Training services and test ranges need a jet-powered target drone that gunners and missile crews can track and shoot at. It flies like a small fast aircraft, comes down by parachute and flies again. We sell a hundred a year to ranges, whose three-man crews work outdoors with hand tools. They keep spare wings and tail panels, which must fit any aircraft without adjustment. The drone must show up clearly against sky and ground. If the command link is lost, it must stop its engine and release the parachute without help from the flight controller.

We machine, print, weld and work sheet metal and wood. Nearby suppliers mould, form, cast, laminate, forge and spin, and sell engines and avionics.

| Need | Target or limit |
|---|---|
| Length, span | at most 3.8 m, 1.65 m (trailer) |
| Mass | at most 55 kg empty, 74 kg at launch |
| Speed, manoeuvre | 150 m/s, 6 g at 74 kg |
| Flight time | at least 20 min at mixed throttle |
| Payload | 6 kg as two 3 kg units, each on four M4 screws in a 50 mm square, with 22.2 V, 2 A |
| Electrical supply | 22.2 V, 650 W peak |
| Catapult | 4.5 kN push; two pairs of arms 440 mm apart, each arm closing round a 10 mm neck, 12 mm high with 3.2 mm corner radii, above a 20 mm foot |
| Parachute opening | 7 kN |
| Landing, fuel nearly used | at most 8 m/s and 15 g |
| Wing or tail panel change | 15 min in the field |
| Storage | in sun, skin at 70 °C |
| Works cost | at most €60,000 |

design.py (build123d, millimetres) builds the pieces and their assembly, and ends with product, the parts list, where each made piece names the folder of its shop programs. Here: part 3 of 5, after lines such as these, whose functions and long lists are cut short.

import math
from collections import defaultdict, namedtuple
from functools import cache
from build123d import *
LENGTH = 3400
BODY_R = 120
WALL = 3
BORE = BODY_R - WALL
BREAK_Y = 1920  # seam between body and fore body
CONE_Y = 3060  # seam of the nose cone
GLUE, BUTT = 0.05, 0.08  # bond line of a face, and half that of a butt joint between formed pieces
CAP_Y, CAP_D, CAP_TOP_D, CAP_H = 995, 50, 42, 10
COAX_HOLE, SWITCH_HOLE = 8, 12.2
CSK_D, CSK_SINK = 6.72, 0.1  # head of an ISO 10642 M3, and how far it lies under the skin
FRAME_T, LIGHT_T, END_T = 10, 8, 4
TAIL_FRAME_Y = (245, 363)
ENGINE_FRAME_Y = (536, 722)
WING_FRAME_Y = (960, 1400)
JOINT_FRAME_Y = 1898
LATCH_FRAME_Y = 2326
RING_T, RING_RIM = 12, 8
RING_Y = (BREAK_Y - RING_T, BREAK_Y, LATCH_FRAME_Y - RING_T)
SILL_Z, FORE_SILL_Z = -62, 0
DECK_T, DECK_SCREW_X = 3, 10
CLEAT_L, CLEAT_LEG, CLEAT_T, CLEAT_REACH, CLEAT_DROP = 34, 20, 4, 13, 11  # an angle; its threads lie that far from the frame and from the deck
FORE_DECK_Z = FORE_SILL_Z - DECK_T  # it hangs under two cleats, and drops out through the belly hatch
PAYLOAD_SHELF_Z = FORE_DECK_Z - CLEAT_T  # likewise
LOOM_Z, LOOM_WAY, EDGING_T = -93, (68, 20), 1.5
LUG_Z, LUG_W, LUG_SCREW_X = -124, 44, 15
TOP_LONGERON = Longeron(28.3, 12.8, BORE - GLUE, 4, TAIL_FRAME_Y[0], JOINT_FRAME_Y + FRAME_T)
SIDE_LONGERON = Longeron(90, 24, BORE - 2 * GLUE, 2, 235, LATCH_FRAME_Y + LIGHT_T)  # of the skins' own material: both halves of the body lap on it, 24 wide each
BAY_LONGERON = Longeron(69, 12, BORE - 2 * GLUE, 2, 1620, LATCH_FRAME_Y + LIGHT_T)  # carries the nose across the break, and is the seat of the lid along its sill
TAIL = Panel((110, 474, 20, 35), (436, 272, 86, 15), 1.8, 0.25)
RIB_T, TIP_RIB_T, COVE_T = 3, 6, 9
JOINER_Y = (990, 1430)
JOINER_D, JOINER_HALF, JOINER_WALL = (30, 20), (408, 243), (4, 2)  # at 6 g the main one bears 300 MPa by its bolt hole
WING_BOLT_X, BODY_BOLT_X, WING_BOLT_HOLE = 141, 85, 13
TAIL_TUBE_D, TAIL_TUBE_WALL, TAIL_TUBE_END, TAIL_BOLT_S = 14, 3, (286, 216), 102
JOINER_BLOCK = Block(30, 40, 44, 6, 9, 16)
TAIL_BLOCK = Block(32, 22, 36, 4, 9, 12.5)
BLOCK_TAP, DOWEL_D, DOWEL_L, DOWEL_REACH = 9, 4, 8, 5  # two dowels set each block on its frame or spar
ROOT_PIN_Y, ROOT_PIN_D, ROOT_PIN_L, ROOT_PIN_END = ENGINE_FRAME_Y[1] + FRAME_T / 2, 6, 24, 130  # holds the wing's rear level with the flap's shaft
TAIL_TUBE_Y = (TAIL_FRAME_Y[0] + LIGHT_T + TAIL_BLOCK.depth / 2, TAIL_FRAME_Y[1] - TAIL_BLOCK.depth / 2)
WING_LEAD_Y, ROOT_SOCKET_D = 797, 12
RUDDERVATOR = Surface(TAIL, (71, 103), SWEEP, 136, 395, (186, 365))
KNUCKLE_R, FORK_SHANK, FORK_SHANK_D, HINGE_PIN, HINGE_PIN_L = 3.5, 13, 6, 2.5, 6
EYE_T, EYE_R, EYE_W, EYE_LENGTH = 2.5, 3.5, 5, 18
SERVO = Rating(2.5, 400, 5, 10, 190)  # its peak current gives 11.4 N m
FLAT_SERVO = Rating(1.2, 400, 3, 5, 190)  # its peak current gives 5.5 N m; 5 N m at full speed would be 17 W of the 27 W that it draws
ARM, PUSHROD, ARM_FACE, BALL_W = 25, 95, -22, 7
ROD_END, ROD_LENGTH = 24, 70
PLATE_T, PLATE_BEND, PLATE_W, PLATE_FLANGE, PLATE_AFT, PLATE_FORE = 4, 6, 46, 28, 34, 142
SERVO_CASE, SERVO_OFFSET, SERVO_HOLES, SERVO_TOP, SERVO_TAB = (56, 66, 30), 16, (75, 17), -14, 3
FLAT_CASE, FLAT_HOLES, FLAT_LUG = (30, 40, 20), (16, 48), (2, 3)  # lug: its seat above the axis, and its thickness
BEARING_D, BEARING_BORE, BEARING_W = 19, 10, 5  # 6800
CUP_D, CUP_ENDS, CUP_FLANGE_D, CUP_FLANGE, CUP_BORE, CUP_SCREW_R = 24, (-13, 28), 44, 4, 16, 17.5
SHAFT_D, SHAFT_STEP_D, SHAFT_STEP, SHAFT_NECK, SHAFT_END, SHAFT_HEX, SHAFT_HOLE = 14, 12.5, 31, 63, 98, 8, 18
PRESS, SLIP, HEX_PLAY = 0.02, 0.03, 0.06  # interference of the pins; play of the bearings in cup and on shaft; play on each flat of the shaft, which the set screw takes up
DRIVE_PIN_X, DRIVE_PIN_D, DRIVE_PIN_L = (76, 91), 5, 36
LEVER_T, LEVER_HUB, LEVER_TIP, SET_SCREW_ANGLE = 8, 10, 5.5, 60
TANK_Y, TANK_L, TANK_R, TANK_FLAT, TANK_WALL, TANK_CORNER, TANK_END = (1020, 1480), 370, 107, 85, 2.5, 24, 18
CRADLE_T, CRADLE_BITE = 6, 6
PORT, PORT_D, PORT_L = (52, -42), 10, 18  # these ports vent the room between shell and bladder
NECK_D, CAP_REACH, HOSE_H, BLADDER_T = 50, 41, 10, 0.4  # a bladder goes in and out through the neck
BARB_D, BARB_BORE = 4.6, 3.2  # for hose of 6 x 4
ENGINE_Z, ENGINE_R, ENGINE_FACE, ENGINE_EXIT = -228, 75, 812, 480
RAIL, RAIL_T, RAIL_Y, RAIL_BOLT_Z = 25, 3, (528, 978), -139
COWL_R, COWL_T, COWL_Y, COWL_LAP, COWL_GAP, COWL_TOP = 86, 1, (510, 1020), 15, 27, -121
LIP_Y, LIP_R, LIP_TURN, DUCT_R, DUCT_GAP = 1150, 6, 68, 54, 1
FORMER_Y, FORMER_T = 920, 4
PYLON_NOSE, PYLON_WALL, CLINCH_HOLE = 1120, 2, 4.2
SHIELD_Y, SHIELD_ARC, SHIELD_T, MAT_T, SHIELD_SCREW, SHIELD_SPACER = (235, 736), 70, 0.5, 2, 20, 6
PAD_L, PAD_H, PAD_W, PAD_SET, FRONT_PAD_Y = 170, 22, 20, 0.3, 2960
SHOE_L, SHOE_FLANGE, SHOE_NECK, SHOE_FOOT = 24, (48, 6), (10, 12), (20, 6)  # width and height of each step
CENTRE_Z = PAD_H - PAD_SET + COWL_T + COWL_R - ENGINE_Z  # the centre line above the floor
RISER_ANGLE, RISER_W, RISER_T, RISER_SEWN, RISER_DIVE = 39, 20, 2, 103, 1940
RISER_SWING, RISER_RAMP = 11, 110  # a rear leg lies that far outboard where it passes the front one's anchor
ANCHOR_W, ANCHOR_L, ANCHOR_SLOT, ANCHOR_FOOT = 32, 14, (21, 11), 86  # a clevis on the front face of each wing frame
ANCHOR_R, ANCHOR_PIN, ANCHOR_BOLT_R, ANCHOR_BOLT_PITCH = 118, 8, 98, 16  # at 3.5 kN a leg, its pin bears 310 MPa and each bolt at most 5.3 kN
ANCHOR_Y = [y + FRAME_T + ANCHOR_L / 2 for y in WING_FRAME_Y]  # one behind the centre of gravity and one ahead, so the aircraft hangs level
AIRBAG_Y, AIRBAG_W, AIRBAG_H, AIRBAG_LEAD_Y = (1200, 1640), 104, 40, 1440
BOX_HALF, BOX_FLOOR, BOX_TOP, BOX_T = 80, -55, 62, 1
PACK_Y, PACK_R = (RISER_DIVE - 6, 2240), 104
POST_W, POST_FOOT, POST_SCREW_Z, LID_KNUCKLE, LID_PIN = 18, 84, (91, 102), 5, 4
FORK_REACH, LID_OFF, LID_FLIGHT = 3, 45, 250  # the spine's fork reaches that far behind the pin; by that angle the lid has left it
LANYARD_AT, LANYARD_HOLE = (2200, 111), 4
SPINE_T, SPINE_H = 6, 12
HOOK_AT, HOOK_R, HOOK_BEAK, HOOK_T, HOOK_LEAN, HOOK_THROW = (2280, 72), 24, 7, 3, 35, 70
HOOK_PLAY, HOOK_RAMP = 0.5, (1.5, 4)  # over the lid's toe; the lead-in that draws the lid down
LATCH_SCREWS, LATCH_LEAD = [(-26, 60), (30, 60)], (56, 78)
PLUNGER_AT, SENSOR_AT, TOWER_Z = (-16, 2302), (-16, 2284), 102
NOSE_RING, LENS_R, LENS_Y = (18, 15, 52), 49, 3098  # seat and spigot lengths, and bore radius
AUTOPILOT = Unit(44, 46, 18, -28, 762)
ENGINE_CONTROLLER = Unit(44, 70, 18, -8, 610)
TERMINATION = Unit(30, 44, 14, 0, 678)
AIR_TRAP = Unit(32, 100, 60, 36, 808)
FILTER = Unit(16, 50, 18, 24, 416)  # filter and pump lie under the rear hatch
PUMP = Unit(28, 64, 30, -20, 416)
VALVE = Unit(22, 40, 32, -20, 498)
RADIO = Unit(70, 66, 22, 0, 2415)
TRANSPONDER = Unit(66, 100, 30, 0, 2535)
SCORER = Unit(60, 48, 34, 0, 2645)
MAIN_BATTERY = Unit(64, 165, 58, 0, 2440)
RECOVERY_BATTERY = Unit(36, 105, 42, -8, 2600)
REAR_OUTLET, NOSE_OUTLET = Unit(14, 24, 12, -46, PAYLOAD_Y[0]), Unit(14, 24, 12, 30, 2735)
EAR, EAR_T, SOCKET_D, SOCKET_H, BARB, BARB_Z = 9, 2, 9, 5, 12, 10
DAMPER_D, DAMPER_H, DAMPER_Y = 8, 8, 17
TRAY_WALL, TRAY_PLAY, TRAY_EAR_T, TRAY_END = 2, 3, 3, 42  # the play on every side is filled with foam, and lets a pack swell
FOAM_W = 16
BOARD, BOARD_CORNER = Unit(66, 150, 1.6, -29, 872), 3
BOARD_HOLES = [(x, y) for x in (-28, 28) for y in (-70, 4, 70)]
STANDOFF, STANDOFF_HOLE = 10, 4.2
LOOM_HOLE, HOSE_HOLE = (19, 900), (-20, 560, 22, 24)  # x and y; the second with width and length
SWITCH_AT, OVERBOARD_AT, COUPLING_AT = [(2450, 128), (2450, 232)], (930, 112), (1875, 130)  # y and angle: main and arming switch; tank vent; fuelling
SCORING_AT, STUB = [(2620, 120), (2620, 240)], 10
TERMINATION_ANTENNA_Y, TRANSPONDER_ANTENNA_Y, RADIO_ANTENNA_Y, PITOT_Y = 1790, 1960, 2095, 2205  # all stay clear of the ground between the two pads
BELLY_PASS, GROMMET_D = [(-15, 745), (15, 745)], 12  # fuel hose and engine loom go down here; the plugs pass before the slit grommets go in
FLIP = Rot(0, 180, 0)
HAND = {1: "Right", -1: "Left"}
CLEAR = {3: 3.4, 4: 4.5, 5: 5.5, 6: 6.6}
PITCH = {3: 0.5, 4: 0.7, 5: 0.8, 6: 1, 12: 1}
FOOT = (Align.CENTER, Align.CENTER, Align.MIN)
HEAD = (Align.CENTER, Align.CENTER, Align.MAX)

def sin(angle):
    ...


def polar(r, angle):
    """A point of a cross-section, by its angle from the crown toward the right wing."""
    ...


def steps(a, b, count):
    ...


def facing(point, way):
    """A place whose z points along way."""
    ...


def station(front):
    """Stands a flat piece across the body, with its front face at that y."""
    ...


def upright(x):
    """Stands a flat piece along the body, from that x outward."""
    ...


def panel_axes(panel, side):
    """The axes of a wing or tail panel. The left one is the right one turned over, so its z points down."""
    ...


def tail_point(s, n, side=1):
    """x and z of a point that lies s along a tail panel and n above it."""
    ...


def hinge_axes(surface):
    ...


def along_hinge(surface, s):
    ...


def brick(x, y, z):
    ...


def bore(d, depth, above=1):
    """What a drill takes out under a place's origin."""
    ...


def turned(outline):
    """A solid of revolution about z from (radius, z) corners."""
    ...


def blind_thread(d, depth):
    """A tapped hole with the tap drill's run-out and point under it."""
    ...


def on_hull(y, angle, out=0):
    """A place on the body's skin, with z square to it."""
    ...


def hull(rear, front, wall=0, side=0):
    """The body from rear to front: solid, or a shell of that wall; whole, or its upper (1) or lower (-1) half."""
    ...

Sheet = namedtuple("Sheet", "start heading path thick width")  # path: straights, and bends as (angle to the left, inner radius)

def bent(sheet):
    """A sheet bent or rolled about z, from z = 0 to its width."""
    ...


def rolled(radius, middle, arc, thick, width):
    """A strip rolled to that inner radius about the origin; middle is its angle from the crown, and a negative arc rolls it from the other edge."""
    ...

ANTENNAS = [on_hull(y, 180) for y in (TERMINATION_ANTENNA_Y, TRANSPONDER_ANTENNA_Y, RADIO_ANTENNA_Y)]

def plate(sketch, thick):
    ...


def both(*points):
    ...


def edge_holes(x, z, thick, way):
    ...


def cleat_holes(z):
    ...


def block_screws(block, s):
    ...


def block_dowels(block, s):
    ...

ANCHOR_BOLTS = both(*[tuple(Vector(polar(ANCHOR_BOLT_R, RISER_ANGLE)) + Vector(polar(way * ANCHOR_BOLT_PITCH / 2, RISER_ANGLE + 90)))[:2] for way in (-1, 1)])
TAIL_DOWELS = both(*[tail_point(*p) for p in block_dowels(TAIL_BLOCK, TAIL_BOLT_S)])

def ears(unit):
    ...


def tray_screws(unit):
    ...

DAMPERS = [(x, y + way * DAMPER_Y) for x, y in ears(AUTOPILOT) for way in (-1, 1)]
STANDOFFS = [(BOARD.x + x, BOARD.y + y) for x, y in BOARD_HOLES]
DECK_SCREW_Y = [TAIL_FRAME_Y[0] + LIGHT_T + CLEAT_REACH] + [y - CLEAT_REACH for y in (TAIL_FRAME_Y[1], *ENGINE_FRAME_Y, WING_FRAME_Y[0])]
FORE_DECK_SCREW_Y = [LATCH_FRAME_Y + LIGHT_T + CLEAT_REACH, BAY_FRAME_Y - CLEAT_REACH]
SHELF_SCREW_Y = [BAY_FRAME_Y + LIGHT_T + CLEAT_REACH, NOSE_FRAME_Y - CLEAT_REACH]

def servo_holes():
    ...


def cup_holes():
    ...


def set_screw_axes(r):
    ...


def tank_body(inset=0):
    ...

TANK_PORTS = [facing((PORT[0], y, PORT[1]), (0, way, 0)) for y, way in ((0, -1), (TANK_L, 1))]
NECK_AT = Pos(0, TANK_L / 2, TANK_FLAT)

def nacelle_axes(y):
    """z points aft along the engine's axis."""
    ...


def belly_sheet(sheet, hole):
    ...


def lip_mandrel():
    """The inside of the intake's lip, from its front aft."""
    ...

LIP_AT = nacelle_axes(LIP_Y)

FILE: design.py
def make_nacelle_former():
    """Centres the duct, and takes the rear pad's load to the engine rails."""
    with BuildPart() as part:
        with BuildSketch():
            Circle(COWL_R - 0.2)
            Circle(DUCT_R + COWL_T + 0.15, mode=Mode.SUBTRACT)
            with Locations((0, LUG_Z - RAIL - 0.3 - ENGINE_Z)):
                Rectangle(2 * RAIL_T + 1, RAIL, align=(Align.CENTER, Align.MIN), mode=Mode.SUBTRACT)
        extrude(amount=FORMER_T)
    return part.part


def make_pylon_nose():
    """A hollow wedge between the belly and the intake's lip; it closes the cowl's open top."""
    rear, half_w = COWL_Y[1] + 0.5, COWL_GAP + COWL_T
    rim = [(p.X + COWL_T / sin(LIP_TURN), p.Y) for p in lip_mandrel().positions(steps(0.1, 1, 24))]
    with BuildPart() as part:
        with BuildSketch(Plane.XY.offset(10 - BODY_R)):
            for inset, mode in ((0, Mode.ADD), (PYLON_WALL, Mode.SUBTRACT)):
                with BuildLine():
                    flank = TangentArc((half_w - inset, rear), (1, PYLON_NOSE - 2 * inset), tangent=(0, 1))
                    Line(flank @ 1, (0, (flank @ 1).Y))
                    Line(flank @ 0, (0, rear))
                    mirror(about=Plane.YZ)
                make_face(mode=mode)
        extrude(amount=-60)
        Cylinder(BODY_R + 0.3, 4 * LIP_Y, rotation=(90, 0, 0), mode=Mode.SUBTRACT)
        with BuildSketch(Plane(LIP_AT * Rot(90, 0, 0))):
            with BuildLine():
                skin = Spline(rim)
                Polyline(skin @ 1, (0, rim[-1][1]), (0, rim[0][1]), skin @ 0)
            make_face()
        revolve(axis=Axis((0, 0, ENGINE_Z), (0, 1, 0)), mode=Mode.SUBTRACT)
    return part.part


def make_landing_pad():
    with BuildPart() as part:
        with BuildSketch() as outline:
            Polygon((-PAD_L / 2, 0), (-PAD_L / 2 + PAD_H, -PAD_H), (PAD_L / 2 - 3 * PAD_H, -PAD_H), (PAD_L / 2, -3), (PAD_L / 2, 0), align=None)
            fillet(outline.vertices().group_by(Axis.Y)[0], 20)
        extrude(amount=PAD_W)
    return part.part


def shoe_outline():
    """An I, wider at the top, for the fold-down arms of a catapult's carriage, which push on the flange: 4.5 kN on the four shoes together."""
    with BuildSketch() as outline:
        top = 0
        for w, h in (SHOE_FLANGE, SHOE_NECK, SHOE_FOOT):
            with Locations((0, top)):
                Rectangle(w, h, align=(Align.CENTER, Align.MAX))
            top -= h
        fillet(outline.vertices().filter_by(lambda v: abs(v.X) == SHOE_NECK[0] / 2), 3.2)
    return outline.sketch


def make_launch_shoe():
    outline = shoe_outline()
    with BuildPart() as part:
        add(plate(outline, SHOE_L))
        add([at * bore(CLEAR[5], SHOE_FLANGE[1] + 1) for at in edge_holes(LUG_SCREW_X, 0, SHOE_L, 1)], mode=Mode.SUBTRACT)
    return part.part


# ================================================================ Parachute bay and latch


def box_sheet():
    bend = 12
    side, floor = BOX_TOP - BOX_FLOOR - bend, 2 * (BOX_HALF - bend)
    return Sheet((-BOX_HALF - BOX_T / 2, BOX_TOP), -90, [side, (90, bend), floor, (90, bend), side], BOX_T, LATCH_FRAME_Y - RING_Y[0])


def make_parachute_box():
    return bent(box_sheet())


def post_outline():
    """(y, z) about the lid's hinge line."""
    rear, foot = JOINT_FRAME_Y + FRAME_T - BREAK_Y, POST_FOOT - BODY_R
    with BuildSketch() as outline:
        Polygon((rear, foot), (LID_KNUCKLE, foot), (LID_KNUCKLE, 0), (-LID_KNUCKLE, 0), (-LID_KNUCKLE, -7), (rear, -7), align=None)
        fillet(outline.vertices().filter_by(lambda v: (v.X, v.Y) == (-LID_KNUCKLE, -7)), 3.2)
        Circle(LID_KNUCKLE)
    return outline.sketch


POST_SLOT = (SPINE_T + 0.3, 11)


def make_hinge_post():
    outline, rear = post_outline(), JOINT_FRAME_Y + FRAME_T - BREAK_Y
    with BuildPart() as part:
        add(plate(outline, POST_W))
        with Locations((0, 0, POST_W / 2)):
            Box(40, 2 * POST_SLOT[1], POST_SLOT[0], mode=Mode.SUBTRACT)
            Cylinder((LID_PIN - PRESS) / 2, POST_W, mode=Mode.SUBTRACT)
        add([facing((rear, z - BODY_R, POST_W / 2), (-1, 0, 0)) * blind_thread(4, BLOCK_TAP) for z in POST_SCREW_Z], mode=Mode.SUBTRACT)
    return part.part


def anchor_outline():
    """Along y and outward, about its pin."""
    with BuildSketch() as outline:
        Rectangle(ANCHOR_L, ANCHOR_R - ANCHOR_FOOT, align=(Align.CENTER, Align.MAX))
        Circle(ANCHOR_L / 2)
    return outline.sketch


def make_riser_anchor():
    outline = anchor_outline()
    with BuildPart() as part:
        add(plate(outline, ANCHOR_W))
        with Locations((0, 0, ANCHOR_W / 2)):
            Box(2 * ANCHOR_L, 2 * ANCHOR_SLOT[1], ANCHOR_SLOT[0], mode=Mode.SUBTRACT)
            Cylinder((ANCHOR_PIN - PRESS) / 2, ANCHOR_W, mode=Mode.SUBTRACT)
        add([facing((-ANCHOR_L / 2, ANCHOR_BOLT_R - ANCHOR_R, (ANCHOR_W + way * ANCHOR_BOLT_PITCH) / 2), (-1, 0, 0)) * bore(6, ANCHOR_L + 1) for way in (-1, 1)], mode=Mode.SUBTRACT)
    return part.part


def sector(inner, outer, start, end, centre=(0, 0)):
    """Part of a ring; angles from upright, forward positive."""
    with BuildSketch() as ring:
        with BuildLine():
            arcs = [ThreePointArc([Vector(centre) + Vector(polar(r, a)) for a in steps(start, end, 2)]) for r in (inner, outer)]
            Line(arcs[0] @ 0, arcs[1] @ 0)
            Line(arcs[0] @ 1, arcs[1] @ 1)
        make_face()
    return ring.sketch

def make_lid_spine():
    """Bonded under the lid's crown, it runs from a fork on the hinge pin to a toe that the hook holds down.
    The fork is open aft: the shell ahead keeps the shut lid on its pin, and the swing of the open one throws it off."""
    y, z = HOOK_AT
    top, toe = BORE - GLUE, sector(HOOK_R - HOOK_BEAK, HOOK_R - HOOK_PLAY, -50, 8, HOOK_AT)
    with BuildPart() as part:
        with BuildSketch():
            Polygon((BREAK_Y, top), (BREAK_Y, BODY_R - LID_KNUCKLE), (BREAK_Y + 16, top - SPINE_H), (y - 34, top - SPINE_H), (y - 16, z + 13), (y - 13, z + 19), (y - 16, top - SPINE_H + 2), (y - 16, top), align=None)
            add(toe)
            with Locations((BREAK_Y, BODY_R)):
                Circle(LID_KNUCKLE)
                Circle(LID_PIN / 2 + 0.05, mode=Mode.SUBTRACT)
                Rectangle(LID_KNUCKLE, LID_PIN + 0.1, align=(Align.MAX, Align.CENTER), mode=Mode.SUBTRACT)
            with Locations((BREAK_Y - FORK_REACH, BODY_R)):
                Rectangle(LID_KNUCKLE, 2 * LID_KNUCKLE, align=(Align.MAX, Align.CENTER), mode=Mode.SUBTRACT)
            with Locations(LANYARD_AT):
                Circle(LANYARD_HOLE / 2, mode=Mode.SUBTRACT)
        extrude(amount=SPINE_T)
    return part.part


def make_latch_hook():
    """The beak's underside is centred on the servo's shaft, so the lid's pull doesn't turn it."""
    tip, (rise, run) = -18, HOOK_RAMP
    beak = sector(HOOK_R, HOOK_R + HOOK_BEAK, tip, HOOK_LEAN)
    with BuildPart() as part:
        with BuildSketch():
            add(beak)
            Polygon(polar(HOOK_R + rise, tip), polar(HOOK_R + rise, 2 * tip), (0, 0), polar(HOOK_R, tip + math.degrees(run / HOOK_R)), align=None, mode=Mode.SUBTRACT)
            with Locations(polar(ARM / 2, HOOK_LEAN)):
                SlotCenterToCenter(ARM, 12, rotation=90 - HOOK_LEAN)
            with Locations((0, 0), polar(ARM, HOOK_LEAN)):
                Circle(CLEAR[4] / 2, mode=Mode.SUBTRACT)
        extrude(amount=HOOK_T)
    return part.part


LATCH_SERVO_AT = Pos(HOOK_T / 2 - ARM_FACE, *HOOK_AT)


def make_latch_housing():
    x, y, z = LATCH_SERVO_AT.position
    seat, back, foot = z + FLAT_LUG[0], (LATCH_FRAME_Y - 10, LATCH_FRAME_Y), LATCH_SCREWS[0][1] - 8
    with BuildPart() as part:
        add(brick((-33, 46), back, (foot, seat)))
        add(brick((x + SERVO_TOP, 46), (y - 32, back[0]), (seat - 8, seat)))
        add(brick((-25, -7), (SENSOR_AT[1] - 9, RING_Y[2] - 2), (foot + 16, TOWER_Z)))
        add(brick((-25, -7), (SENSOR_AT[1] + 9, back[0]), (foot + 8, seat)))
        add(brick((0, x + SERVO_TOP + FLAT_CASE[0] + 0.5), (y - FLAT_CASE[1] / 2 - 0.4, y + FLAT_CASE[1] / 2 + 0.4), (0, TOWER_Z)), mode=Mode.SUBTRACT)
        add([Pos(x + u, y + v, seat) * bore(4, 9) for u, v in flat_servo_holes()], mode=Mode.SUBTRACT)
        add([facing((u, LATCH_FRAME_Y, w), (0, 1, 0)) * bore(5, 11) for u, w in LATCH_SCREWS], mode=Mode.SUBTRACT)
        add([Pos(*PLUNGER_AT, TOWER_Z) * bore(10.2, 22.5), Pos(*SENSOR_AT, TOWER_Z) * bore(8.2, 40)], mode=Mode.SUBTRACT)
    return part.part


# ================================================================ Board and bought parts


def make_power_board():
    with BuildPart() as part:
        with BuildSketch():
            RectangleRounded(BOARD.w, BOARD.l, BOARD_CORNER)
            with Locations(BOARD_HOLES):
                Circle(3.2 / 2, mode=Mode.SUBTRACT)
        extrude(amount=BOARD.h)
    return part.part


def keyed(outline, key, top, depth):
    """A screw from its outline, with the socket for its key."""
    blank = turned(outline)
    with BuildPart() as part:
        add(blank)
        with BuildSketch(Plane.XY.offset(top)):
            RegularPolygon(key / 2, 6, major_radius=False)
        extrude(amount=-depth, mode=Mode.SUBTRACT)
    return part.part


def shank(d, length):
    return [(0, -length), (0.4 * d, -length), (d / 2, 0.12 * d - length)]


def make_cap_screw(d, length):
    r, key = {3: (2.75, 2.5), 4: (3.5, 3), 5: (4.25, 4), 6: (5, 5)}[d]
    return keyed([*shank(d, length), (d / 2, 0), (r, 0), (r, 0.9 * d), (0.9 * r, d), (0, d)], key, d, 0.55 * d)


def make_button_screw(d, length):
    r, h = 0.95 * d, 0.55 * d
    return keyed([*shank(d, length), (d / 2, 0), (r, 0), (r, 0.15 * h), (0.91 * r, 0.4 * h), (0.45 * r, h), (0, h)], d / 2 + 0.5, h, 0.6 * h)


def make_countersunk_screw(length):
    return keyed([*shank(3, length), (1.5, 1.5 - CSK_D / 2), (CSK_D / 2, 0), (0, 0)], 2, 0, 1.3)


def make_set_screw():
    return keyed([*shank(4, 6), (2, 0), (0, 0)], 2, 0, 2)


def make_nut(d, flats, height):
    with BuildPart() as part:
        with BuildSketch():
            RegularPolygon(flats / 2, 6, major_radius=False)
            Circle(d / 2, mode=Mode.SUBTRACT)
        extrude(amount=height)
    return part.part


def nut_thread(d, height):
    return [{"male": False, "d": d, "pitch": PITCH[d], "from": [0, 0, 0], "to": [0, 0, height]}]


def make_ring(inner, outer, low, high):
    return turned([(inner / 2, low), (outer / 2, low), (outer / 2, high), (inner / 2, high)])


def make_clinch_nut():
    return turned([(1.5, -0.9), (CLINCH_HOLE / 2, -0.9), (CLINCH_HOLE / 2, 0), (3.15, 0), (3.15, 1.5), (1.5, 1.5)])


def make_dowel(d, length):
    c = d / 10
    return turned([(0, 0), (d / 2 - c, 0), (d / 2, c), (d / 2, length - c), (d / 2 - c, length), (0, length)])


def make_pushrod():
    return turned([*shank(4, ROD_LENGTH), (2, 0), (0, 0)])


def make_rod_end():
    """Its eye lies about x at the origin, and its shank along z."""
    with BuildPart() as part:
        Cylinder(7, 5.25, rotation=(0, 90, 0))
        add(turned([(0, 4), (2.2, 4), (2.2, 7), (3.25, 10), (3.25, ROD_END), (2, ROD_END), (2, 11), (0, 11)]))
        Sphere(4.8, mode=Mode.SUBTRACT)
    return part.part


def make_rod_end_ball():
    with BuildPart() as part:
        Sphere(4.75)
        Box(BALL_W, 12, 12, mode=Mode.INTERSECT)
        Cylinder(2.03, 12, rotation=(0, 90, 0), mode=Mode.SUBTRACT)
    return part.part


def socket(at):
    """A round plug socket with its key."""
    with BuildPart() as part:
        Cylinder(SOCKET_D / 2, SOCKET_H, align=FOOT)
        with Locations((SOCKET_D / 2, 0, SOCKET_H)):
            Box(2, 1.5, 6, mode=Mode.SUBTRACT)
    return at * part.part


SERVO_LEAD = (SERVO_TOP + SERVO_CASE[0] - 6, SERVO_CASE[1] / 2 - SERVO_OFFSET, 0)
FLAT_LEAD = (SERVO_TOP + FLAT_CASE[0], 0, 6)
OUTPUT_D, GLAND_D = 8, 6


def make_servo_case():
    """Its output lies on x; the tabs bear on x = 0."""
    h, l, w = SERVO_CASE
    with BuildPart() as part:
        with BuildSketch(Plane.YZ.offset(SERVO_TOP)):
            with Locations((-SERVO_OFFSET, 0)):
                RectangleRounded(l, w, 3)
        extrude(amount=h)
        with BuildSketch(Plane.YZ):
            with Locations((-SERVO_OFFSET, 0)):
                RectangleRounded(SERVO_HOLES[0] + 9, w - 2, 3)
            with Locations([(y - PUSHROD, z) for y, z in servo_holes()]):
                Circle(4.3 / 2, mode=Mode.SUBTRACT)
        extrude(amount=-SERVO_TAB)
        add(facing(SERVO_LEAD, (0, 1, 0)) * bore(GLAND_D, 1, above=2))
        add(facing((SERVO_TOP, 0, 0), (-1, 0, 0)) * bore(OUTPUT_D + 0.06, 12), mode=Mode.SUBTRACT)
    return part.part


def flat_servo_holes():
    return [(SERVO_TOP + FLAT_CASE[0] / 2 + a * FLAT_HOLES[0] / 2, b * FLAT_HOLES[1] / 2) for a in (-1, 1) for b in (-1, 1)]


def make_flat_servo_case():
    h, l, w = FLAT_CASE
    with BuildPart() as part:
        with BuildSketch(Plane.YZ.offset(SERVO_TOP)):
            RectangleRounded(l, w, 2)
        extrude(amount=h)
        with BuildSketch(Plane.XY.offset(FLAT_LUG[0])):
            with Locations((SERVO_TOP + h / 2, 0)):
                RectangleRounded(FLAT_HOLES[0] + 8, FLAT_HOLES[1] + 7, 3)
            with Locations(flat_servo_holes()):
                Circle(3.2 / 2, mode=Mode.SUBTRACT)
        extrude(amount=FLAT_LUG[1])
        add(facing(FLAT_LEAD, (1, 0, 0)) * bore(GLAND_D, 1, above=2))
        add(facing((SERVO_TOP, 0, 0), (-1, 0, 0)) * bore(OUTPUT_D + 0.06, 12), mode=Mode.SUBTRACT)
    return part.part


ARM_T = 6
ARM_THREADS = [{"male": False, "d": 4, "pitch": 0.7, "from": [ARM_FACE, 0, z], "to": [ARM_FACE + depth, 0, z]} for z, depth in ((-ARM, ARM_T), (0, 10))]


def make_servo_output():
    """The splined shaft with its arm, which points to -z."""
    with BuildPart() as part:
        with BuildSketch(Plane.YZ.offset(ARM_FACE)):
            Circle(7)
            with Locations((0, -ARM / 2)):
                SlotCenterToCenter(ARM, 10, rotation=90)
        extrude(amount=ARM_T)
        add(facing((ARM_FACE, 0, 0), (-1, 0, 0)) * bore(OUTPUT_D, SERVO_TOP - ARM_FACE + 12, above=0))
        add([facing(t["from"], (-1, 0, 0)) * bore(4, t["to"][0] - ARM_FACE) for t in ARM_THREADS], mode=Mode.SUBTRACT)
    return part.part


ENGINE_AT = nacelle_axes(ENGINE_FACE)
ENGINE_L, ENGINE_PORT_Z = ENGINE_FACE - ENGINE_EXIT, ENGINE_FACE - BELLY_PASS[0][1]
ENGINE_PORT_H = 78


def make_engine_casing():
    """Inlet at z = 0, nozzle aft: starter on three struts, diffuser, annular combustor round the shaft tunnel, exhaust cone."""
    r = ENGINE_R
    with BuildPart() as part:
        add(turned([(DUCT_R, 0), (DUCT_R + 4, 0), (DUCT_R + 4, 30), (r - 6, 44), (r, 56), (r, 236), (r - 8, 252), (52, 270), (41, ENGINE_L), (40, ENGINE_L), (50, 268), (50, 240), (r - 10, 232), (r - 2, 226), (r - 2, 62), (62, 52), (52, 48), (42, 30), (42, 16), (46, 5)]))
        add(turned([(0, -58), (9, -54), (16, -40), (18, -25), (18, 8), (12, 14), (0, 14)]))
        add(turned([(7.05, 66), (62, 66), (62, 72), (18, 80), (18, 236), (7.05, 236)]))
        add(turned([(26, 96), (64, 96), (64, 218), (63, 218), (63, 97), (27, 97), (27, 226), (26, 226)]))
        add(turned([(0, 262), (27, 262), (22, 290), (4, ENGINE_L - 4), (0, ENGINE_L - 4)]))
        for z, reach, count in ((5, 50, 3), (69, r - 1, 9), (100, r - 1, 3), (274, 49.5, 4)):
            with Locations((0, 0, z)):
                with PolarLocations(0, count, start_angle=90):
                    with Locations((12, 0, 0)):
                        Box(reach - 12, 2, 6, align=(Align.MIN, Align.CENTER, Align.CENTER))
        add([facing((x, ENGINE_PORT_H, ENGINE_PORT_Z), (0, 1, 0)) * bore(SOCKET_D, 7, above=0) for x, _ in BELLY_PASS])
    return part.part


def make_engine_rotor():
    with BuildPart() as part:
        add(turned([(0, 15), (9, 15), (12, 32), (22, 50), (48, 62), (48, 65), (7, 65), (7, 240), (30, 240), (30, 256), (0, 256)]))
        with BuildSketch([Plane.XZ.rotated((0, 0, angle)).offset(-0.5) for angle in range(0, 360, 36)]):
            Polygon((8, 20), (40, 20), (40, 32), (49, 52), (49, 63), (8, 63), align=None)
        extrude(amount=1)
        with Locations((0, 0, 249)):
            with PolarLocations(38, 19):
                Box(20, 1.2, 12, rotation=(35, 0, 0))
    return part.part


def unit_sockets(unit, count):
    """Tops of a unit's sockets, about its own origin."""
    return [(0, (k - (count - 1) / 2) * unit.l / (count + 0.5), unit.h + SOCKET_H) for k in range(count)]


def make_unit(unit, sockets=0, barbs=False, holes=(0,)):
    """A box with a mounting ear on each side, plug sockets on top and a hose barb at each end."""
    plugs = [socket(Pos(x, y, unit.h)) for x, y, _ in unit_sockets(unit, sockets)]
    with BuildPart() as part:
        Box(unit.w, unit.l, unit.h, align=FOOT)
        fillet(part.edges().filter_by(Axis.Y).group_by(Axis.Z)[-1] if barbs else part.edges().filter_by(Axis.Z), unit.w / 4 if barbs else 3)
        with BuildSketch():
            RectangleRounded(unit.w + 2 * EAR, 2 * max(holes) + 12, 3)
            with Locations(both(*[((unit.w + EAR) / 2, y) for y in holes])):
                Circle(CLEAR[3] / 2, mode=Mode.SUBTRACT)
        extrude(amount=EAR_T)
        add(plugs)
        if barbs:
            with Locations((0, 0, BARB_Z)):
                Cylinder(BARB_D / 2, unit.l + 2 * BARB, rotation=(90, 0, 0))
    return part.part


DAMPER_THREADS = [{"male": True, "d": 3, "pitch": 0.5, "from": [0, 0, 0], "to": [0, 0, -5]}, {"male": False, "d": 3, "pitch": 0.5, "from": [0, 0, DAMPER_H], "to": [0, 0, DAMPER_H - 5]}]


def make_damper():
    return turned([(0, -5), (1.5, -5), (1.5, 0), (DAMPER_D / 2, 0), (DAMPER_D / 2, DAMPER_H), (1.5, DAMPER_H), (1.5, DAMPER_H - 5), (0, DAMPER_H - 5)])


def battery_plug(unit):
    return facing((0, 14 - unit.l / 2, -unit.h), (0, 0, -1)) if unit is RECOVERY_BATTERY else facing((22, unit.l / 2, -unit.h / 2), (0, 1, 0))


def make_battery(unit):
    """It hangs under z = 0."""
    plug = socket(battery_plug(unit))
    with BuildPart() as part:
        Box(unit.w, unit.l, unit.h, align=HEAD)
        fillet(part.edges().filter_by(Axis.Y).group_by(Axis.Z)[0], 3)
        add(plug)
    return part.part


def make_battery_foam(unit):
    """Tape wound once round the pack's sides and twice round its girth."""
    w, l, h = (size + 2 * TRAY_PLAY for size in unit[:3])
    with BuildPart() as part:
        with Locations((0, 0, -4)):
            Box(w, l, FOAM_W, align=HEAD)
        with Locations([(0, way * (unit.l / 2 - TRAY_END), TRAY_PLAY) for way in (-1, 1)]):
            Box(w, FOAM_W, h, align=HEAD)
        Box(unit.w, unit.l, unit.h, align=HEAD, mode=Mode.SUBTRACT)
    return part.part


def battery_tray(unit):
    """Holds a battery in its foam under the fore deck, and takes its weight at the launch."""
    (w, l, h), plug = (size + 2 * TRAY_PLAY for size in unit[:3]), battery_plug(unit).position
    with BuildPart() as part:
        Box(w + 2 * TRAY_WALL, l + 2 * TRAY_WALL, h + TRAY_WALL, align=HEAD)
        fillet(part.edges().filter_by(Axis.Z), TRAY_WALL)
        with BuildSketch():
            with Locations([(0, y) for _, y in tray_screws(unit)[::2]]):
                SlotCenterToCenter(2 * tray_screws(unit)[1][0], EAR + 2)
            with Locations(tray_screws(unit)):
                Circle(CLEAR[3] / 2, mode=Mode.SUBTRACT)
        extrude(amount=-TRAY_EAR_T)
        Box(w, l, h, align=HEAD, mode=Mode.SUBTRACT)
        with BuildSketch():  # cooling window in the floor
            RectangleRounded(w - 24, l - 20, 6)
        extrude(amount=-2 * unit.h, mode=Mode.SUBTRACT)
        if unit is MAIN_BATTERY:
            with BuildSketch(Plane.XZ):
                SlotCenterPoint((plug.X, 0), (plug.X, plug.Z - TRAY_PLAY), SOCKET_D + 4)
            extrude(amount=-l, mode=Mode.SUBTRACT)
    return part.part


def make_main_battery_tray():
    return battery_tray(MAIN_BATTERY)


def make_recovery_battery_tray():
    return battery_tray(RECOVERY_BATTERY)


def make_grommet():
    r = GROMMET_D / 2
    return turned([(r - 2, -1.5), (r + 1, -1.5), (r + 2, 0), (r, 0), (r, RIB_T), (r + 2, RIB_T), (r + 1, RIB_T + 1.5), (r - 2, RIB_T + 1.5)])


def make_cable_bush():
    r = GROMMET_D / 2 - 2 * GLUE
    return turned([(4, -LIGHT_T), (r - 0.5, -LIGHT_T), (r, 0.5 - LIGHT_T), (r, 0), (r + 2, 0), (r + 2, 1.5), (4, 1.5)])


def make_edging():
    with BuildPart() as part:
        with BuildSketch():
            SlotOverall(*[size - 2 * GLUE for size in LOOM_WAY])
            SlotOverall(*[size - 2 * EDGING_T for size in LOOM_WAY], mode=Mode.SUBTRACT)
        extrude(amount=FRAME_T / 2, both=True)
    return part.part


def make_port_fitting():
    r, barb_r = PORT_D / 2 - 0.05, BARB_D / 2
    return turned([(BARB_BORE / 2, -TANK_WALL), (r, -TANK_WALL), (r, 0), (9, 0), (9, 3), (barb_r, 4), (barb_r, PORT_L - 3), (barb_r - 0.4, PORT_L), (BARB_BORE / 2, PORT_L)])


def make_blanking_plug():
    return turned([(0, -TANK_WALL), (PORT_D / 2 - 0.05, -TANK_WALL), (PORT_D / 2 - 0.05, 0), (9, 0), (9, 3), (0, 3)])


def make_filler_cap():  # the welded neck, the bladder's mouth and the screw cap that clamps it are drawn in one
    """The feed hose runs through its two barbs, and the bladder hangs on the passage between them."""
    r = NECK_D / 2
    with BuildPart() as part:
        add(turned([(0, -TANK_WALL - GLUE), (r - 0.05, -TANK_WALL - GLUE), (r - 0.05, 0), (r + 6, 0), (r + 6, 3), (r + 2, 3), (r + 2, 5), (r + 4, 5), (r + 4, 15), (r + 3, 16), (0, 16)]))
        with Locations((0, 0, HOSE_H)):
            Cylinder(BARB_D / 2, 2 * CAP_REACH, rotation=(90, 0, 0))
            Cylinder(BARB_BORE / 2, 2 * CAP_REACH, rotation=(90, 0, 0), mode=Mode.SUBTRACT)
            Cylinder(BARB_D / 2, 2 * HOSE_H, align=HEAD, mode=Mode.SUBTRACT)
    return part.part


def make_fuel_bladder():  # drawn full, and without the perforated tube that keeps its mouth open
    """It holds no air and folds as it empties, so it feeds at any attitude."""
    outer, inner = tank_body(TANK_WALL + GLUE), tank_body(TANK_WALL + GLUE + BLADDER_T)
    with BuildPart() as part:
        add(outer)
        add(inner, mode=Mode.SUBTRACT)
        add(NECK_AT * bore(BARB_D, 8), mode=Mode.SUBTRACT)
    return part.part


def skin_fitting(blank, at, hose=False):
    """A bought fitting on its bed of sealant, which follows the skin; inside it has a plug's stub or a hose barb."""
    y = round(at.position.Y)
    skin = at.inverse() * hull(y - 80, y + 80, WALL)
    with BuildPart() as part:
        add(blank)
        add(skin, mode=Mode.SUBTRACT)
        add([bore(PORT_D, 2 * WALL), bore(BARB_D, PORT_L)] if hose else bore(COAX_HOLE - 0.2, STUB))
    return part.part


def make_overboard_vent():
    return skin_fitting(turned([(0, -1.5), (9, -1.5), (9, 2), (4, 3), (4, 12), (0, 12)]), on_hull(*OVERBOARD_AT), True)


def make_fuel_coupling():
    """The bladders are emptied of air, filled and drained here, with all hatches shut."""
    return skin_fitting(turned([(0, -1.5), (11, -1.5), (11, 2), (8, 3), (8, 11), (7, 12), (0, 12)]), on_hull(*COUPLING_AT), True)


def make_scoring_sensor():
    return skin_fitting(turned([(0, -1.5), (13, -1.5), (13, 2), (11, 6), (6, 9), (0, 10)]), on_hull(*SCORING_AT[0]))


def blade(root, tip, height):
    with BuildPart() as part:
        for z, y, (w, l) in ((-1.5, 0, root), (height, (tip[1] - root[1]) / 2, tip)):
            with BuildSketch(Plane.XY.offset(z)):
                with Locations((0, y)):
                    Ellipse(w / 2, l / 2)
        loft()
    return part.part


def make_blade_antenna():
    return skin_fitting(blade((16, 70), (4, 30), 70), ANTENNAS[0])


def make_pitot():
    mast = blade((14, 40), (8, 20), 45)
    with BuildPart() as part:
        add(mast)
        add(facing((0, -20, 45), (0, 1, 0)) * turned([(0, 0), (4.5, 3), (4.5, 100), (2, 112), (1, 112), (1, 90), (0, 90)]))
    return skin_fitting(part.part, on_hull(PITOT_Y, 180))


SWITCH_BODY, SWITCH_SEAT = 30, -WALL - 0.35
SWITCH_THREADS = [{"male": True, "d": 12, "pitch": 1, "from": [0, 0, SWITCH_SEAT], "to": [0, 0, 9]}]


def make_key_switch():
    return turned([(0, SWITCH_SEAT - SWITCH_BODY), (13, SWITCH_SEAT - SWITCH_BODY), (13, SWITCH_SEAT - 2), (8.5, SWITCH_SEAT), (6, SWITCH_SEAT), (6, 9), (3, 9), (3, 7), (0, 7)])


def make_root_socket():  # the wing's plug, which pulls out with the wing, is drawn in one with it
    """Bonded through the side longeron from inside; z points out of the body."""
    return turned([(0, -20), (5, -20), (5, -9), (8, -9), (8, -5.35), (ROOT_SOCKET_D / 2, -5.35), (ROOT_SOCKET_D / 2, 10), (0, 10)])


def make_gps_antenna():
    return turned([(0, 1), (CAP_TOP_D / 2 - 3, 1), (CAP_TOP_D / 2 - 3, CAP_H - 2), (0, CAP_H - 2)])


def make_radar_lens():
    _, spigot, bore_r = NOSE_RING
    with BuildPart() as part:
        Cylinder(bore_r - 0.1, spigot + 10, align=FOOT)
        with Locations((0, 0, LENS_Y - CONE_Y + 14)):
            Sphere(LENS_R)
    return part.part


def make_plunger():  # body and pin are drawn in one, pressed by the lid
    top = math.sqrt(BORE**2 - (abs(PLUNGER_AT[0]) + 1.5) ** 2) - TOWER_Z
    return turned([(0, -22), (5, -22), (5, 0), (6, 0), (6, 1.5), (2.5, 1.5), (2.5, top - 1.5), (1.5, top), (0, top)])


def make_lid_sensor():
    return turned([(0, -36), (4, -36), (4, 0), (6, 0), (6, 3), (4, 3), (4, 12.5), (0, 12.5)])


def make_parachute():
    with BuildPart() as part:
        with BuildSketch(Plane.XZ.offset(-PACK_Y[1])):
            with Locations((0, BOX_FLOOR)):
                RectangleRounded(2 * BOX_HALF, 200, 14, align=(Align.CENTER, Align.MIN))
            Circle(PACK_R, mode=Mode.INTERSECT)
        extrude(amount=PACK_Y[1] - PACK_Y[0])
    return part.part


def riser(y, over, plan):  # the hitch round the pin is drawn as one turn, and the break tape that holds it down is left out
    """A leg of the bridle, drawn on the crown: its eye at y, its sewn end, and its run outside the skin and down to the pack.
    over: y and height of its underside along that run; plan: y and x of its middle."""
    t, (end, rise) = RISER_T, over[-1]
    sewn, lap, low = y + RISER_SEWN, RISER_DIVE + 3 * RISER_W, PACK_R - 0.2 + rise - BODY_R
    under = [(y, BODY_R), *over, (end, low), (lap, low)]
    top = [(lap, low + t), (end + t, low + t), (end + t, rise + t), *[(u, r + t) for u, r in over[-2::-1]], (sewn, BODY_R + t), (sewn, BODY_R + 2 * t), (y, BODY_R + 2 * t)]
    middle = [(y - ANCHOR_L, 0), *plan, (lap, 0)]
    with BuildPart() as part:
        with BuildSketch(Plane.YZ):
            Polygon(*under, *top, align=None)
            with Locations((y, ANCHOR_R)):
                Circle(ANCHOR_PIN / 2 + t)
                Circle(ANCHOR_PIN / 2, mode=Mode.SUBTRACT)
        extrude(amount=2 * RISER_W, both=True)
        with BuildSketch():
            Polygon(*[(x + RISER_W / 2, u) for u, x in middle], *[(x - RISER_W / 2, u) for u, x in middle[::-1]], align=None)
        extrude(amount=2 * BODY_R, mode=Mode.INTERSECT)
    return part.part


def make_riser():
    return riser(ANCHOR_Y[1], [(RISER_DIVE - 2 * RISER_T - 1, BODY_R)], [])


def make_right_rear_riser():
    """It rides over the front leg's anchor, and then lies on that leg."""
    y, sewn, end = ANCHOR_Y[1], ANCHOR_Y[1] + RISER_SEWN, RISER_DIVE - RISER_T - 1
    crest = ANCHOR_R + ANCHOR_L / 2
    over = [(y - RISER_RAMP, BODY_R), (y - ANCHOR_L, crest), (y + ANCHOR_L, crest), (sewn + 2, BODY_R + 2 * RISER_T), (sewn + RISER_RAMP, BODY_R + RISER_T), (end, BODY_R + RISER_T)]
    return riser(ANCHOR_Y[0], over, [(ANCHOR_Y[0] + RISER_SEWN, 0), (y, RISER_SWING), (BREAK_Y - ANCHOR_L, 0)])


def make_left_rear_riser():
    return mirror(make_right_rear_riser(), Plane.YZ)


AIRBAG_SCREWS = [facing((side * LUG_SCREW_X, WING_FRAME_Y[1] + FRAME_T / 2, LUG_Z - SHOE_FLANGE[1]), (0, 0, -1)) for side in (-1, 1)]


def make_airbag():  # drawn packed, with tray, blower and cover in one
    """Its tray saddles the keel under the centre of gravity, and is screwed to the front wing frame's lug."""
    lug = (WING_FRAME_Y[1] - 0.5, WING_FRAME_Y[1] + FRAME_T + 0.5)
    with BuildPart() as part:
        with BuildSketch(Plane.XY.offset(-BODY_R - AIRBAG_H)):
            with Locations((0, sum(AIRBAG_Y) / 2)):
                SlotOverall(AIRBAG_Y[1] - AIRBAG_Y[0], AIRBAG_W, rotation=90)
        extrude(amount=1.5 * AIRBAG_H)
        fillet(part.edges().group_by(Axis.Z)[0], AIRBAG_H - 2)
        Cylinder(BODY_R + 0.1, 2 * LENGTH, rotation=(90, 0, 0), mode=Mode.SUBTRACT)
        add(brick((-LUG_W / 2 - 0.5, LUG_W / 2 + 0.5), lug, (LUG_Z, 0)), mode=Mode.SUBTRACT)
        add([at * hole for at in AIRBAG_SCREWS for hole in (bore(CLEAR[5], SHOE_FLANGE[1] + 1), bore(10, 0, above=AIRBAG_H))], mode=Mode.SUBTRACT)
        add(on_hull(AIRBAG_LEAD_Y, 180) * bore(COAX_HOLE - 0.2, STUB))
    return part.part


def make_insulating_mat():
    return belly_sheet(rolled(BODY_R, 180, SHIELD_ARC - 2, MAT_T, SHIELD_Y[1] - SHIELD_Y[0]), SHIELD_SPACER + 1)


# ================================================================ Layout: where each copy goes, what holds it, and in which order

AIRCRAFT = Pos(0, 0, CENTRE_Z)
HERE = Pos(0, 0, 0)
UP, DOWN, FORE, AFT, RIGHT, LEFT = (0, 0, 1), (0, 0, -1), (0, 1, 0), (0, -1, 0), (1, 0, 0), (-1, 0, 0)
PLACES, BODIES = defaultdict(list), defaultdict(list)
JOINS, JOINTS, LOOPS, DRIVES, GROUPS = [], [], [], [], []


def spot(at):
    return [round(v, 4) for v in (AIRCRAFT * (at if isinstance(at, Location) else Pos(*at))).position]


def way(at, local=UP):
    return [round(v, 6) for v in (at * Pos(*local)).position - at.position]


def scaled(length, direction):
    return [length * v for v in direction]


def place(piece, at=HERE, body="airframe", **joins):
    """Adds a copy and gives its name; joins name the copies that it is glued, pressed or welded to."""
    PLACES[piece].append(AIRCRAFT * at)
    name = f"{piece}-{len(PLACES[piece])}"
    BODIES[body].append(name)
    for kind, others in joins.items():
        JOINS.extend([name, other, kind] for other in ([others] if isinstance(others, str) else others))
    return name


def put(names, direction=None, travel=0, **more):
    step = {"put": [names] if isinstance(names, str) else list(names), **more}
    return {**step, "from": list(direction), "travel": travel} if direction else step


def group(name, order):
    GROUPS.append({"group": name, "steps": order})
    return f"@{name}"


def fasten(piece, places, body="airframe", **joins):
    """Screws, pins or nuts, each coming down its own z."""
    by_way = defaultdict(list)
    for at in places:
        by_way[tuple(way(at))].append(place(piece, at, body, **joins))
    length = float(piece.rpartition("x")[2]) if piece[-1].isdigit() and "x" in piece else 8
    return [put(names, direction, length + 2) for direction, names in by_way.items()]


def grommets(places):
    return [put(place("Grommet", at), way(at), 8) for at in places]


def flush(places):
    return [at * Pos(0, 0, -CSK_SINK) for at in places]


def through_frame(points, y, direction):
    return [facing((x, y, z), direction) for x, z in points]


def dowels(points, y, direction, host):
    """Pressed into a frame or spar, and standing out of its face at y."""
    names = [place("Dowel", at * Pos(0, 0, DOWEL_REACH - DOWEL_L), press=host) for at in through_frame(points, y, direction)]
    return [put(names, direction, DOWEL_L)]


def cleat(y, thick, face, z, up=False):
    """On the front (1) or rear (-1) face of the frame at y, with its corner at z; its upright leg points down or up."""
    at = Pos(0, y + thick * (face > 0), z) * Rot(0, 0, 90 - 90 * face) * (FLIP if up else HERE)
    screws = fasten("Screw M4x16" if thick == FRAME_T else "Screw M4x12", [at * hole for hole in through_frame(cleat_holes(-CLEAT_DROP), -thick, AFT)])
    return [put(place("Deck cleat", at), (0, face, 0), 10), *screws]


def edging(y, thick, frame):
    return [put(place("Edging", Pos(0, 0, LOOM_Z) * station(y + thick / 2), glue=frame), FORE, FRAME_T + 2)]


def anchor_axes(k, side):
    return Rot(0, side * RISER_ANGLE, 0) * Pos(0, ANCHOR_Y[k], ANCHOR_R) * upright(-ANCHOR_W / 2)


def anchors(k):
    order = []
    for side, hand in HAND.items():
        at = anchor_axes(k, side)
        clevis = place("Riser anchor", at)
        order.append(put(group(f"{hand.lower()} anchor {k + 1}", [put(clevis), put(place("Anchor pin", at, press=clevis), way(at), ANCHOR_W + 2)]), FORE, 10))
    return order + fasten("Screw M6x20", through_frame(ANCHOR_BOLTS, WING_FRAME_Y[k], AFT))


def drive(joint, by, servo):
    DRIVES.append({"joint": joint, "by": by, "rated": servo.rated, "peak": servo.peak, "speed": servo.speed})


def hinge(name, on, moves, at, axis, **more):
    JOINTS.append({"name": name, "type": "hinge", "on": on, "moves": moves, "at": spot(at), "axis": axis, **more})


def skeleton():
    """Frames, tanks and longerons, from the tail forward. Gives the steps and what the shells are bonded to."""
    own = station(SIDE_LONGERON.front)
    longerons = [place("Side longeron", own), place("Side longeron", FLIP * own)]
    tops = [place(name, station(TOP_LONGERON.front)) for name in ("Right top longeron", "Left top longeron")]
    bays = [place("Bay longeron", Rot(0, side * BAY_LONGERON.angle, 0) * station(BAY_LONGERON.front)) for side in HAND]
    order, frames = [put(longerons[0])], []

    def frame(piece, y, thick):
        frames.append(place(piece, station(y + thick), glue=longerons + tops * (y < TOP_LONGERON.front) + bays * (y > BAY_LONGERON.rear)))
        return frames[-1]

    def slide(name):
        order.append(put(name, FORE, LENGTH - 1000))

    def notch(name, steps_):
        """A load frame slides along beside the longeron, and then sideways into its notches."""
        order.append(put(group(name, steps_), path=[scaled(5, LEFT), scaled(LENGTH - 1000, FORE)]))

    for k, y in enumerate(TAIL_FRAME_Y):
        plate_, back, face = frame("Tail frame", y, LIGHT_T), (AFT, FORE)[k], (FORE, AFT)[k]
        steps_ = [put(plate_), *dowels(TAIL_DOWELS, y + (1 - k) * LIGHT_T, face, plate_)]
        for side in HAND:
            at = panel_axes(TAIL, side) * Pos(TAIL_BOLT_S, TAIL_TUBE_Y[k]) * Rot(0, 90 - 90 * side, 0) * Rot(0, 0, 180 * k)
            steps_.append(put(place(("Tail fitting", "Front tail fitting")[k], at), face, 10))
        steps_ += fasten("Screw M4x16", through_frame(both(*[tail_point(*p) for p in block_screws(TAIL_BLOCK, TAIL_BOLT_S)]), y + k * LIGHT_T, back))
        notch(f"tail frame {k + 1}", steps_ + cleat(y, LIGHT_T, 1 - 2 * k, SILL_Z))
    for k, y in enumerate(ENGINE_FRAME_Y):
        plate_ = frame("Engine frame", y, FRAME_T)
        notch(f"engine frame {k + 1}", [put(plate_), *cleat(y, FRAME_T, -1, SILL_Z), *(edging(y, FRAME_T, plate_) if k else [])])
    pinned = frames[-1]
    for k, y in enumerate(WING_FRAME_Y):
        plate_ = frame("Wing frame", y, FRAME_T)
        steps_ = [put(plate_), *dowels(both(*block_dowels(JOINER_BLOCK, BODY_BOLT_X)), y + FRAME_T, FORE, plate_)]
        steps_.append(put([place(("Main joiner block", "Front joiner block")[k], Pos(side * BODY_BOLT_X, JOINER_Y[k], 0)) for side in HAND], FORE, 10))
        steps_ += fasten("Screw M4x16", through_frame(both(*block_screws(JOINER_BLOCK, BODY_BOLT_X)), y, AFT))
        notch(f"wing frame {k + 1}", steps_ + anchors(k) + edging(y, FRAME_T, plate_) + ([] if k else cleat(y, FRAME_T, -1, SILL_Z)))
        at = Pos(0, TANK_Y[k], 0)
        tank = place("Fuel tank", at)
        fittings = [("Tank fitting", TANK_PORTS[0]), (("Tank fitting", "Blanking plug")[k], TANK_PORTS[1]), ("Filler cap", NECK_AT)]
        steps_ = [put(tank), put(place("Fuel bladder", at), in_place="threaded")] + [put(place(piece, at * port, weld=tank), way(port), 10) for piece, port in fittings]  # spin-welded
        steps_.append(put(frame("Tank cradle", TANK_Y[k] + CRADLE_BITE - CRADLE_T, CRADLE_T), AFT, 30))
        steps_.append(put(frame("Tank cradle", TANK_Y[k] + TANK_L - CRADLE_BITE, CRADLE_T), FORE, 30))
        slide(group(f"tank {k + 1}", steps_))
    plate_ = frame("Joint frame", JOINT_FRAME_Y, FRAME_T)
    notch("joint frame", [put(plate_), *edging(JOINT_FRAME_Y, FRAME_T, plate_)])
    for y in RING_Y:
        slide(frame("Bay ring", y, RING_T))
    rings = frames[-3:]
    JOINS.extend([[frames[-4], rings[0], "glue"], [rings[0], rings[1], "glue"]])
    order.append(put(place("Parachute box", station(LATCH_FRAME_Y), glue=rings), FORE, 450))
    slide(group("latch", latch(frame("Latch frame", LATCH_FRAME_Y, LIGHT_T))))
    JOINS.append([frames[-1], rings[2], "glue"])
    order.append(put(longerons[1], LEFT, 20))
    for k, piece in enumerate(("Main joiner", "Front joiner")):
        order.append(put(place(piece, Pos(0, JOINER_Y[k], 0)), RIGHT, JOINER_HALF[k] + BODY_R + 10))
        order += fasten("Screw M6x45", [Pos(side * BODY_BOLT_X, JOINER_Y[k], JOINER_BLOCK.height / 2) for side in HAND])
    for side, longeron in zip(HAND, longerons):
        order.append(put(place("Root socket", on_hull(WING_LEAD_Y, 90 * side) * Pos(0, 0, -0.05), glue=longeron), (-side, 0, 0), 20))
        order.append(put(place("Root pin", facing((side * (ROOT_PIN_END - ROOT_PIN_L), ROOT_PIN_Y, 0), (side, 0, 0)), press=pinned), (side, 0, 0), 15))
    return order, frames, longerons, tops, bays

def latch(frame):
    housing = place("Latch housing")
    x, y, z = LATCH_SERVO_AT.position
    lugs = [Pos(x + u, y + v, z + FLAT_LUG[0]) for u, v in flat_servo_holes()]
    case = place("Flat servo", LATCH_SERVO_AT)
    output = place("Flat servo arm", LATCH_SERVO_AT * Rot(180 - HOOK_LEAN, 0, 0), "hook")
    hook = place("Latch hook", Pos(0, y, z) * upright(-HOOK_T / 2), "hook")
    screws = fasten("Screw M4x8", [facing((-HOOK_T / 2, y + u, z + v), LEFT) for u, v in ((0, 0), polar(ARM, HOOK_LEAN))], "hook")
    servo = group("latch servo", [put([case, output]), put(hook, LEFT, 10), *screws])
    hinge("latch", "airframe", "hook", LATCH_SERVO_AT, list(LEFT), range=[0, HOOK_THROW])
    drive("latch", [case, output], FLAT_SERVO)
    return [
        put(housing),
        *fasten("Insert M3x5", lugs, press=housing),
        *fasten("Insert M4x6", through_frame(LATCH_SCREWS, LATCH_FRAME_Y, FORE), press=housing),
        put(servo, UP, 30),
        *fasten("Button screw M3x8", [at * Pos(0, 0, FLAT_LUG[1]) for at in lugs]),
        put(frame, FORE, 10),
        put(place("Cable bush", facing((LATCH_LEAD[0], LATCH_FRAME_Y + LIGHT_T, LATCH_LEAD[1]), FORE), glue=frame), FORE, 12),
        *fasten("Screw M4x12", through_frame(LATCH_SCREWS, LATCH_FRAME_Y + LIGHT_T, FORE)),
        *cleat(LATCH_FRAME_Y, LIGHT_T, 1, FORE_SILL_Z, up=True),
        *edging(LATCH_FRAME_Y, LIGHT_T, frame),
    ]


def mount(piece, unit, top):
    return [put(place(piece, Pos(unit.x, unit.y, top)), UP, 60), *fasten("Button screw M3x6", [Pos(x, y, top + EAR_T) for x, y in ears(unit)])]


def main_equipment():
    top = SILL_Z + DECK_T
    deck_ = place("Main deck", Pos(0, 0, SILL_Z))
    standoffs = [place("Standoff", Pos(x, y, SILL_Z), press=deck_) for x, y in STANDOFFS]
    order = [put(group("main deck", [put(deck_), put(standoffs, DOWN, STANDOFF + 2)]), AFT, 760), *grommets([Pos(*BELLY_PASS[1], SILL_Z)])]
    order.append(put(place("Edging", Pos(*LOOM_HOLE, SILL_Z + DECK_T / 2) * Rot(0, 0, 90), glue=deck_), UP, FRAME_T + 2))
    order += fasten("Button screw M4x10", [Pos(x, y, top) for x, y in both(*[(DECK_SCREW_X, y) for y in DECK_SCREW_Y])])
    for piece, unit in (("Engine controller", ENGINE_CONTROLLER), ("Termination receiver", TERMINATION), ("Air trap", AIR_TRAP), ("Fuel filter", FILTER), ("Fuel pump", PUMP), ("Shut-off valve", VALVE), ("Payload outlet", REAR_OUTLET)):
        order += mount(piece, unit, top)
    order += fasten("Damper", [Pos(x, y, top) for x, y in DAMPERS])
    order.append(put(place("Autopilot", Pos(AUTOPILOT.x, AUTOPILOT.y, top + DAMPER_H)), UP, 60))
    order += fasten("Button screw M3x6", [Pos(x, y, top + DAMPER_H + EAR_T) for x, y in DAMPERS])
    order.append(put(place("Power board", Pos(BOARD.x, BOARD.y, SILL_Z + STANDOFF)), UP, 60))
    return order + fasten("Button screw M3x6", [Pos(x, y, SILL_Z + STANDOFF + BOARD.h) for x, y in STANDOFFS])


def fore_equipment():
    order = [put(place("Fore deck", Pos(0, 0, FORE_DECK_Z)))]
    for piece, unit in (("Radio", RADIO), ("Transponder", TRANSPONDER), ("Miss-distance indicator", SCORER)):
        order += mount(piece, unit, FORE_SILL_Z)
    shelf = [put(place("Payload shelf", Pos(0, 0, PAYLOAD_SHELF_Z))), *mount("Payload outlet", NOSE_OUTLET, PAYLOAD_SHELF_Z + DECK_T)]
    screws = [facing((side * DECK_SCREW_X, y, z), DOWN) for ys, z in ((FORE_DECK_SCREW_Y, FORE_DECK_Z), (SHELF_SCREW_Y, PAYLOAD_SHELF_Z)) for y in ys for side in HAND]
    return [put(group("fore deck", order), DOWN, 170), put(group("payload shelf", shelf), DOWN, 130), *fasten("Screw M4x8", screws)]


def linkage(name, axes, side, droop, throw):
    """The servo's arm and the pushrod to a surface: a parallelogram, so both turn alike.
    Gives the surface's axes, the lever's, the arm's, and the steps that put the rod on and fix its two ends."""
    turn, hang = Rot(side * droop, 0, 0), Rot(90 - 90 * side, 0, 0)
    lever, arm = axes * turn * hang, axes * Pos(0, PUSHROD, 0) * turn * hang
    eye = Pos(ARM_FACE - BALL_W / 2, 0, -ARM)
    rod, axis = axes * Pos((turn * hang * eye).position), way(axes, (side, 0, 0))
    order = [put(place("Pushrod", rod * Pos(0, (PUSHROD - ROD_LENGTH) / 2, 0) * Rot(90, 0, 0), f"{name} rod"))]
    screws = []
    for end, at, body in ((rod * Rot(-90, 0, 0), lever, name), (rod * Pos(0, PUSHROD, 0) * Rot(90, 0, 0), arm, f"{name} arm")):
        order.append(put(place("Nut M4", end * Pos(0, 0, ROD_END), f"{name} rod"), way(end, DOWN), 20))
        order.append(put([place("Rod end", end, f"{name} rod"), place("Rod end ball", at * eye, body)], way(end, DOWN), 20))
        screws.append(fasten("Screw M4x12", [at * facing((ARM_FACE - BALL_W, 0, -ARM), LEFT)], body))
    hinge(name, "airframe", name, axes, axis, range=[end - droop for end in throw])
    hinge(f"{name} servo", "airframe", f"{name} arm", arm, axis)
    hinge(f"{name} rod end", f"{name} arm", f"{name} rod", arm * eye, axis)
    LOOPS.append({"between": [f"{name} rod", name], "at": spot(lever * eye), "axis": axis})
    return axes * turn, lever, arm, [put(group(f"{name} rod", order), way(axes, LEFT), 15), *screws[1]], screws[0]


def shaft_drive(name, surface, side, droop, throw):
    """The drive of a flap or ruddervator. Gives the unit, the steps that put its shaft in, and the surface's axes."""
    panel = panel_axes(surface.panel, side)
    axes = panel * hinge_axes(surface)
    moved, lever_axes, arm, rod, lever_screw = linkage(name, axes, side, droop, throw)
    inward, outward = way(axes, LEFT), way(axes, RIGHT)
    case, output = place("Servo", axes * Pos(0, PUSHROD, 0)), place("Servo arm", arm, f"{name} arm")
    drive(name, [case, output], SERVO)
    cup = place("Bearing cup", axes * upright(0))
    shaft = place("Torque shaft", moved * upright(0), name)
    seats = [(upright(CUP_ENDS[0]), inward), (upright(CUP_ENDS[1] - BEARING_W), outward)]
    bearings = [put([place("Bearing outer ring", axes * at, glue=cup), place("Bearing inner ring", moved * at, name, glue=shaft)], end, 15) for at, end in seats]  # removable retaining compound
    lever_at = lever_axes * (upright(ARM_FACE) if side > 0 else upright(ARM_FACE + LEVER_T) * Rot(0, 180, 0))
    unit = [
        put(place("Drive plate", panel * Pos(*surface.pivot, -PLATE_W / 2))),
        put([case, output], inward, 50),
        *fasten("Screw M4x8", [axes * facing((-SERVO_TAB, y, z), LEFT) for y, z in servo_holes()]),
        put(group(f"{name} bearings", [put(cup), *bearings]), inward, CUP_ENDS[1] + 2),
        *fasten("Screw M4x8", [axes * facing((-CUP_FLANGE, y, z), LEFT) for y, z in cup_holes()]),
        *rod,
        put(place("Lever", lever_at, name), way(lever_axes, DOWN), 40),
        *lever_screw,
    ]
    pins = [place("Drive pin", moved * facing((x, BEARING_BORE / 2, 0), AFT), name, press=shaft) for x in DRIVE_PIN_X]
    grub = lever_at * set_screw_axes(SHAFT_HEX / 2 - HEX_PLAY + 6)
    fit = [put(group(f"{name} shaft", [put(shaft), put(pins, way(moved, AFT), 15)]), outward, SHAFT_END), put(place("Set screw M4x6", grub, name), path=[scaled(14, way(grub)), scaled(22, inward), scaled(130, DOWN if surface is RUDDERVATOR else UP)])]
    return group(f"{name} drive", unit), fit, moved


def hinges(name, surface, axes, moved, spar_):
    """Gives the steps that bond a surface's hinges into its spar, and their eyes."""
    order, eyes = [], []
    for k, s in enumerate(surface.hinges):
        at = Pos(along_hinge(surface, s), 0, 0)
        fork = place("Hinge fork", axes * at * Rot(-90, 0, 0), glue=spar_)
        eyes.append(place("Hinge eye", moved * at * upright(-EYE_T / 2), name))
        pin = place("Hinge pin", axes * at * upright(-HINGE_PIN_L / 2), press=fork)
        whole = group(f"{name} hinge {k + 1}", [put(fork), put(eyes[-1], way(axes, AFT), 15), put(pin, way(axes, RIGHT), 10)])
        order.append(put(whole, way(axes, AFT), 30))
    return order, eyes
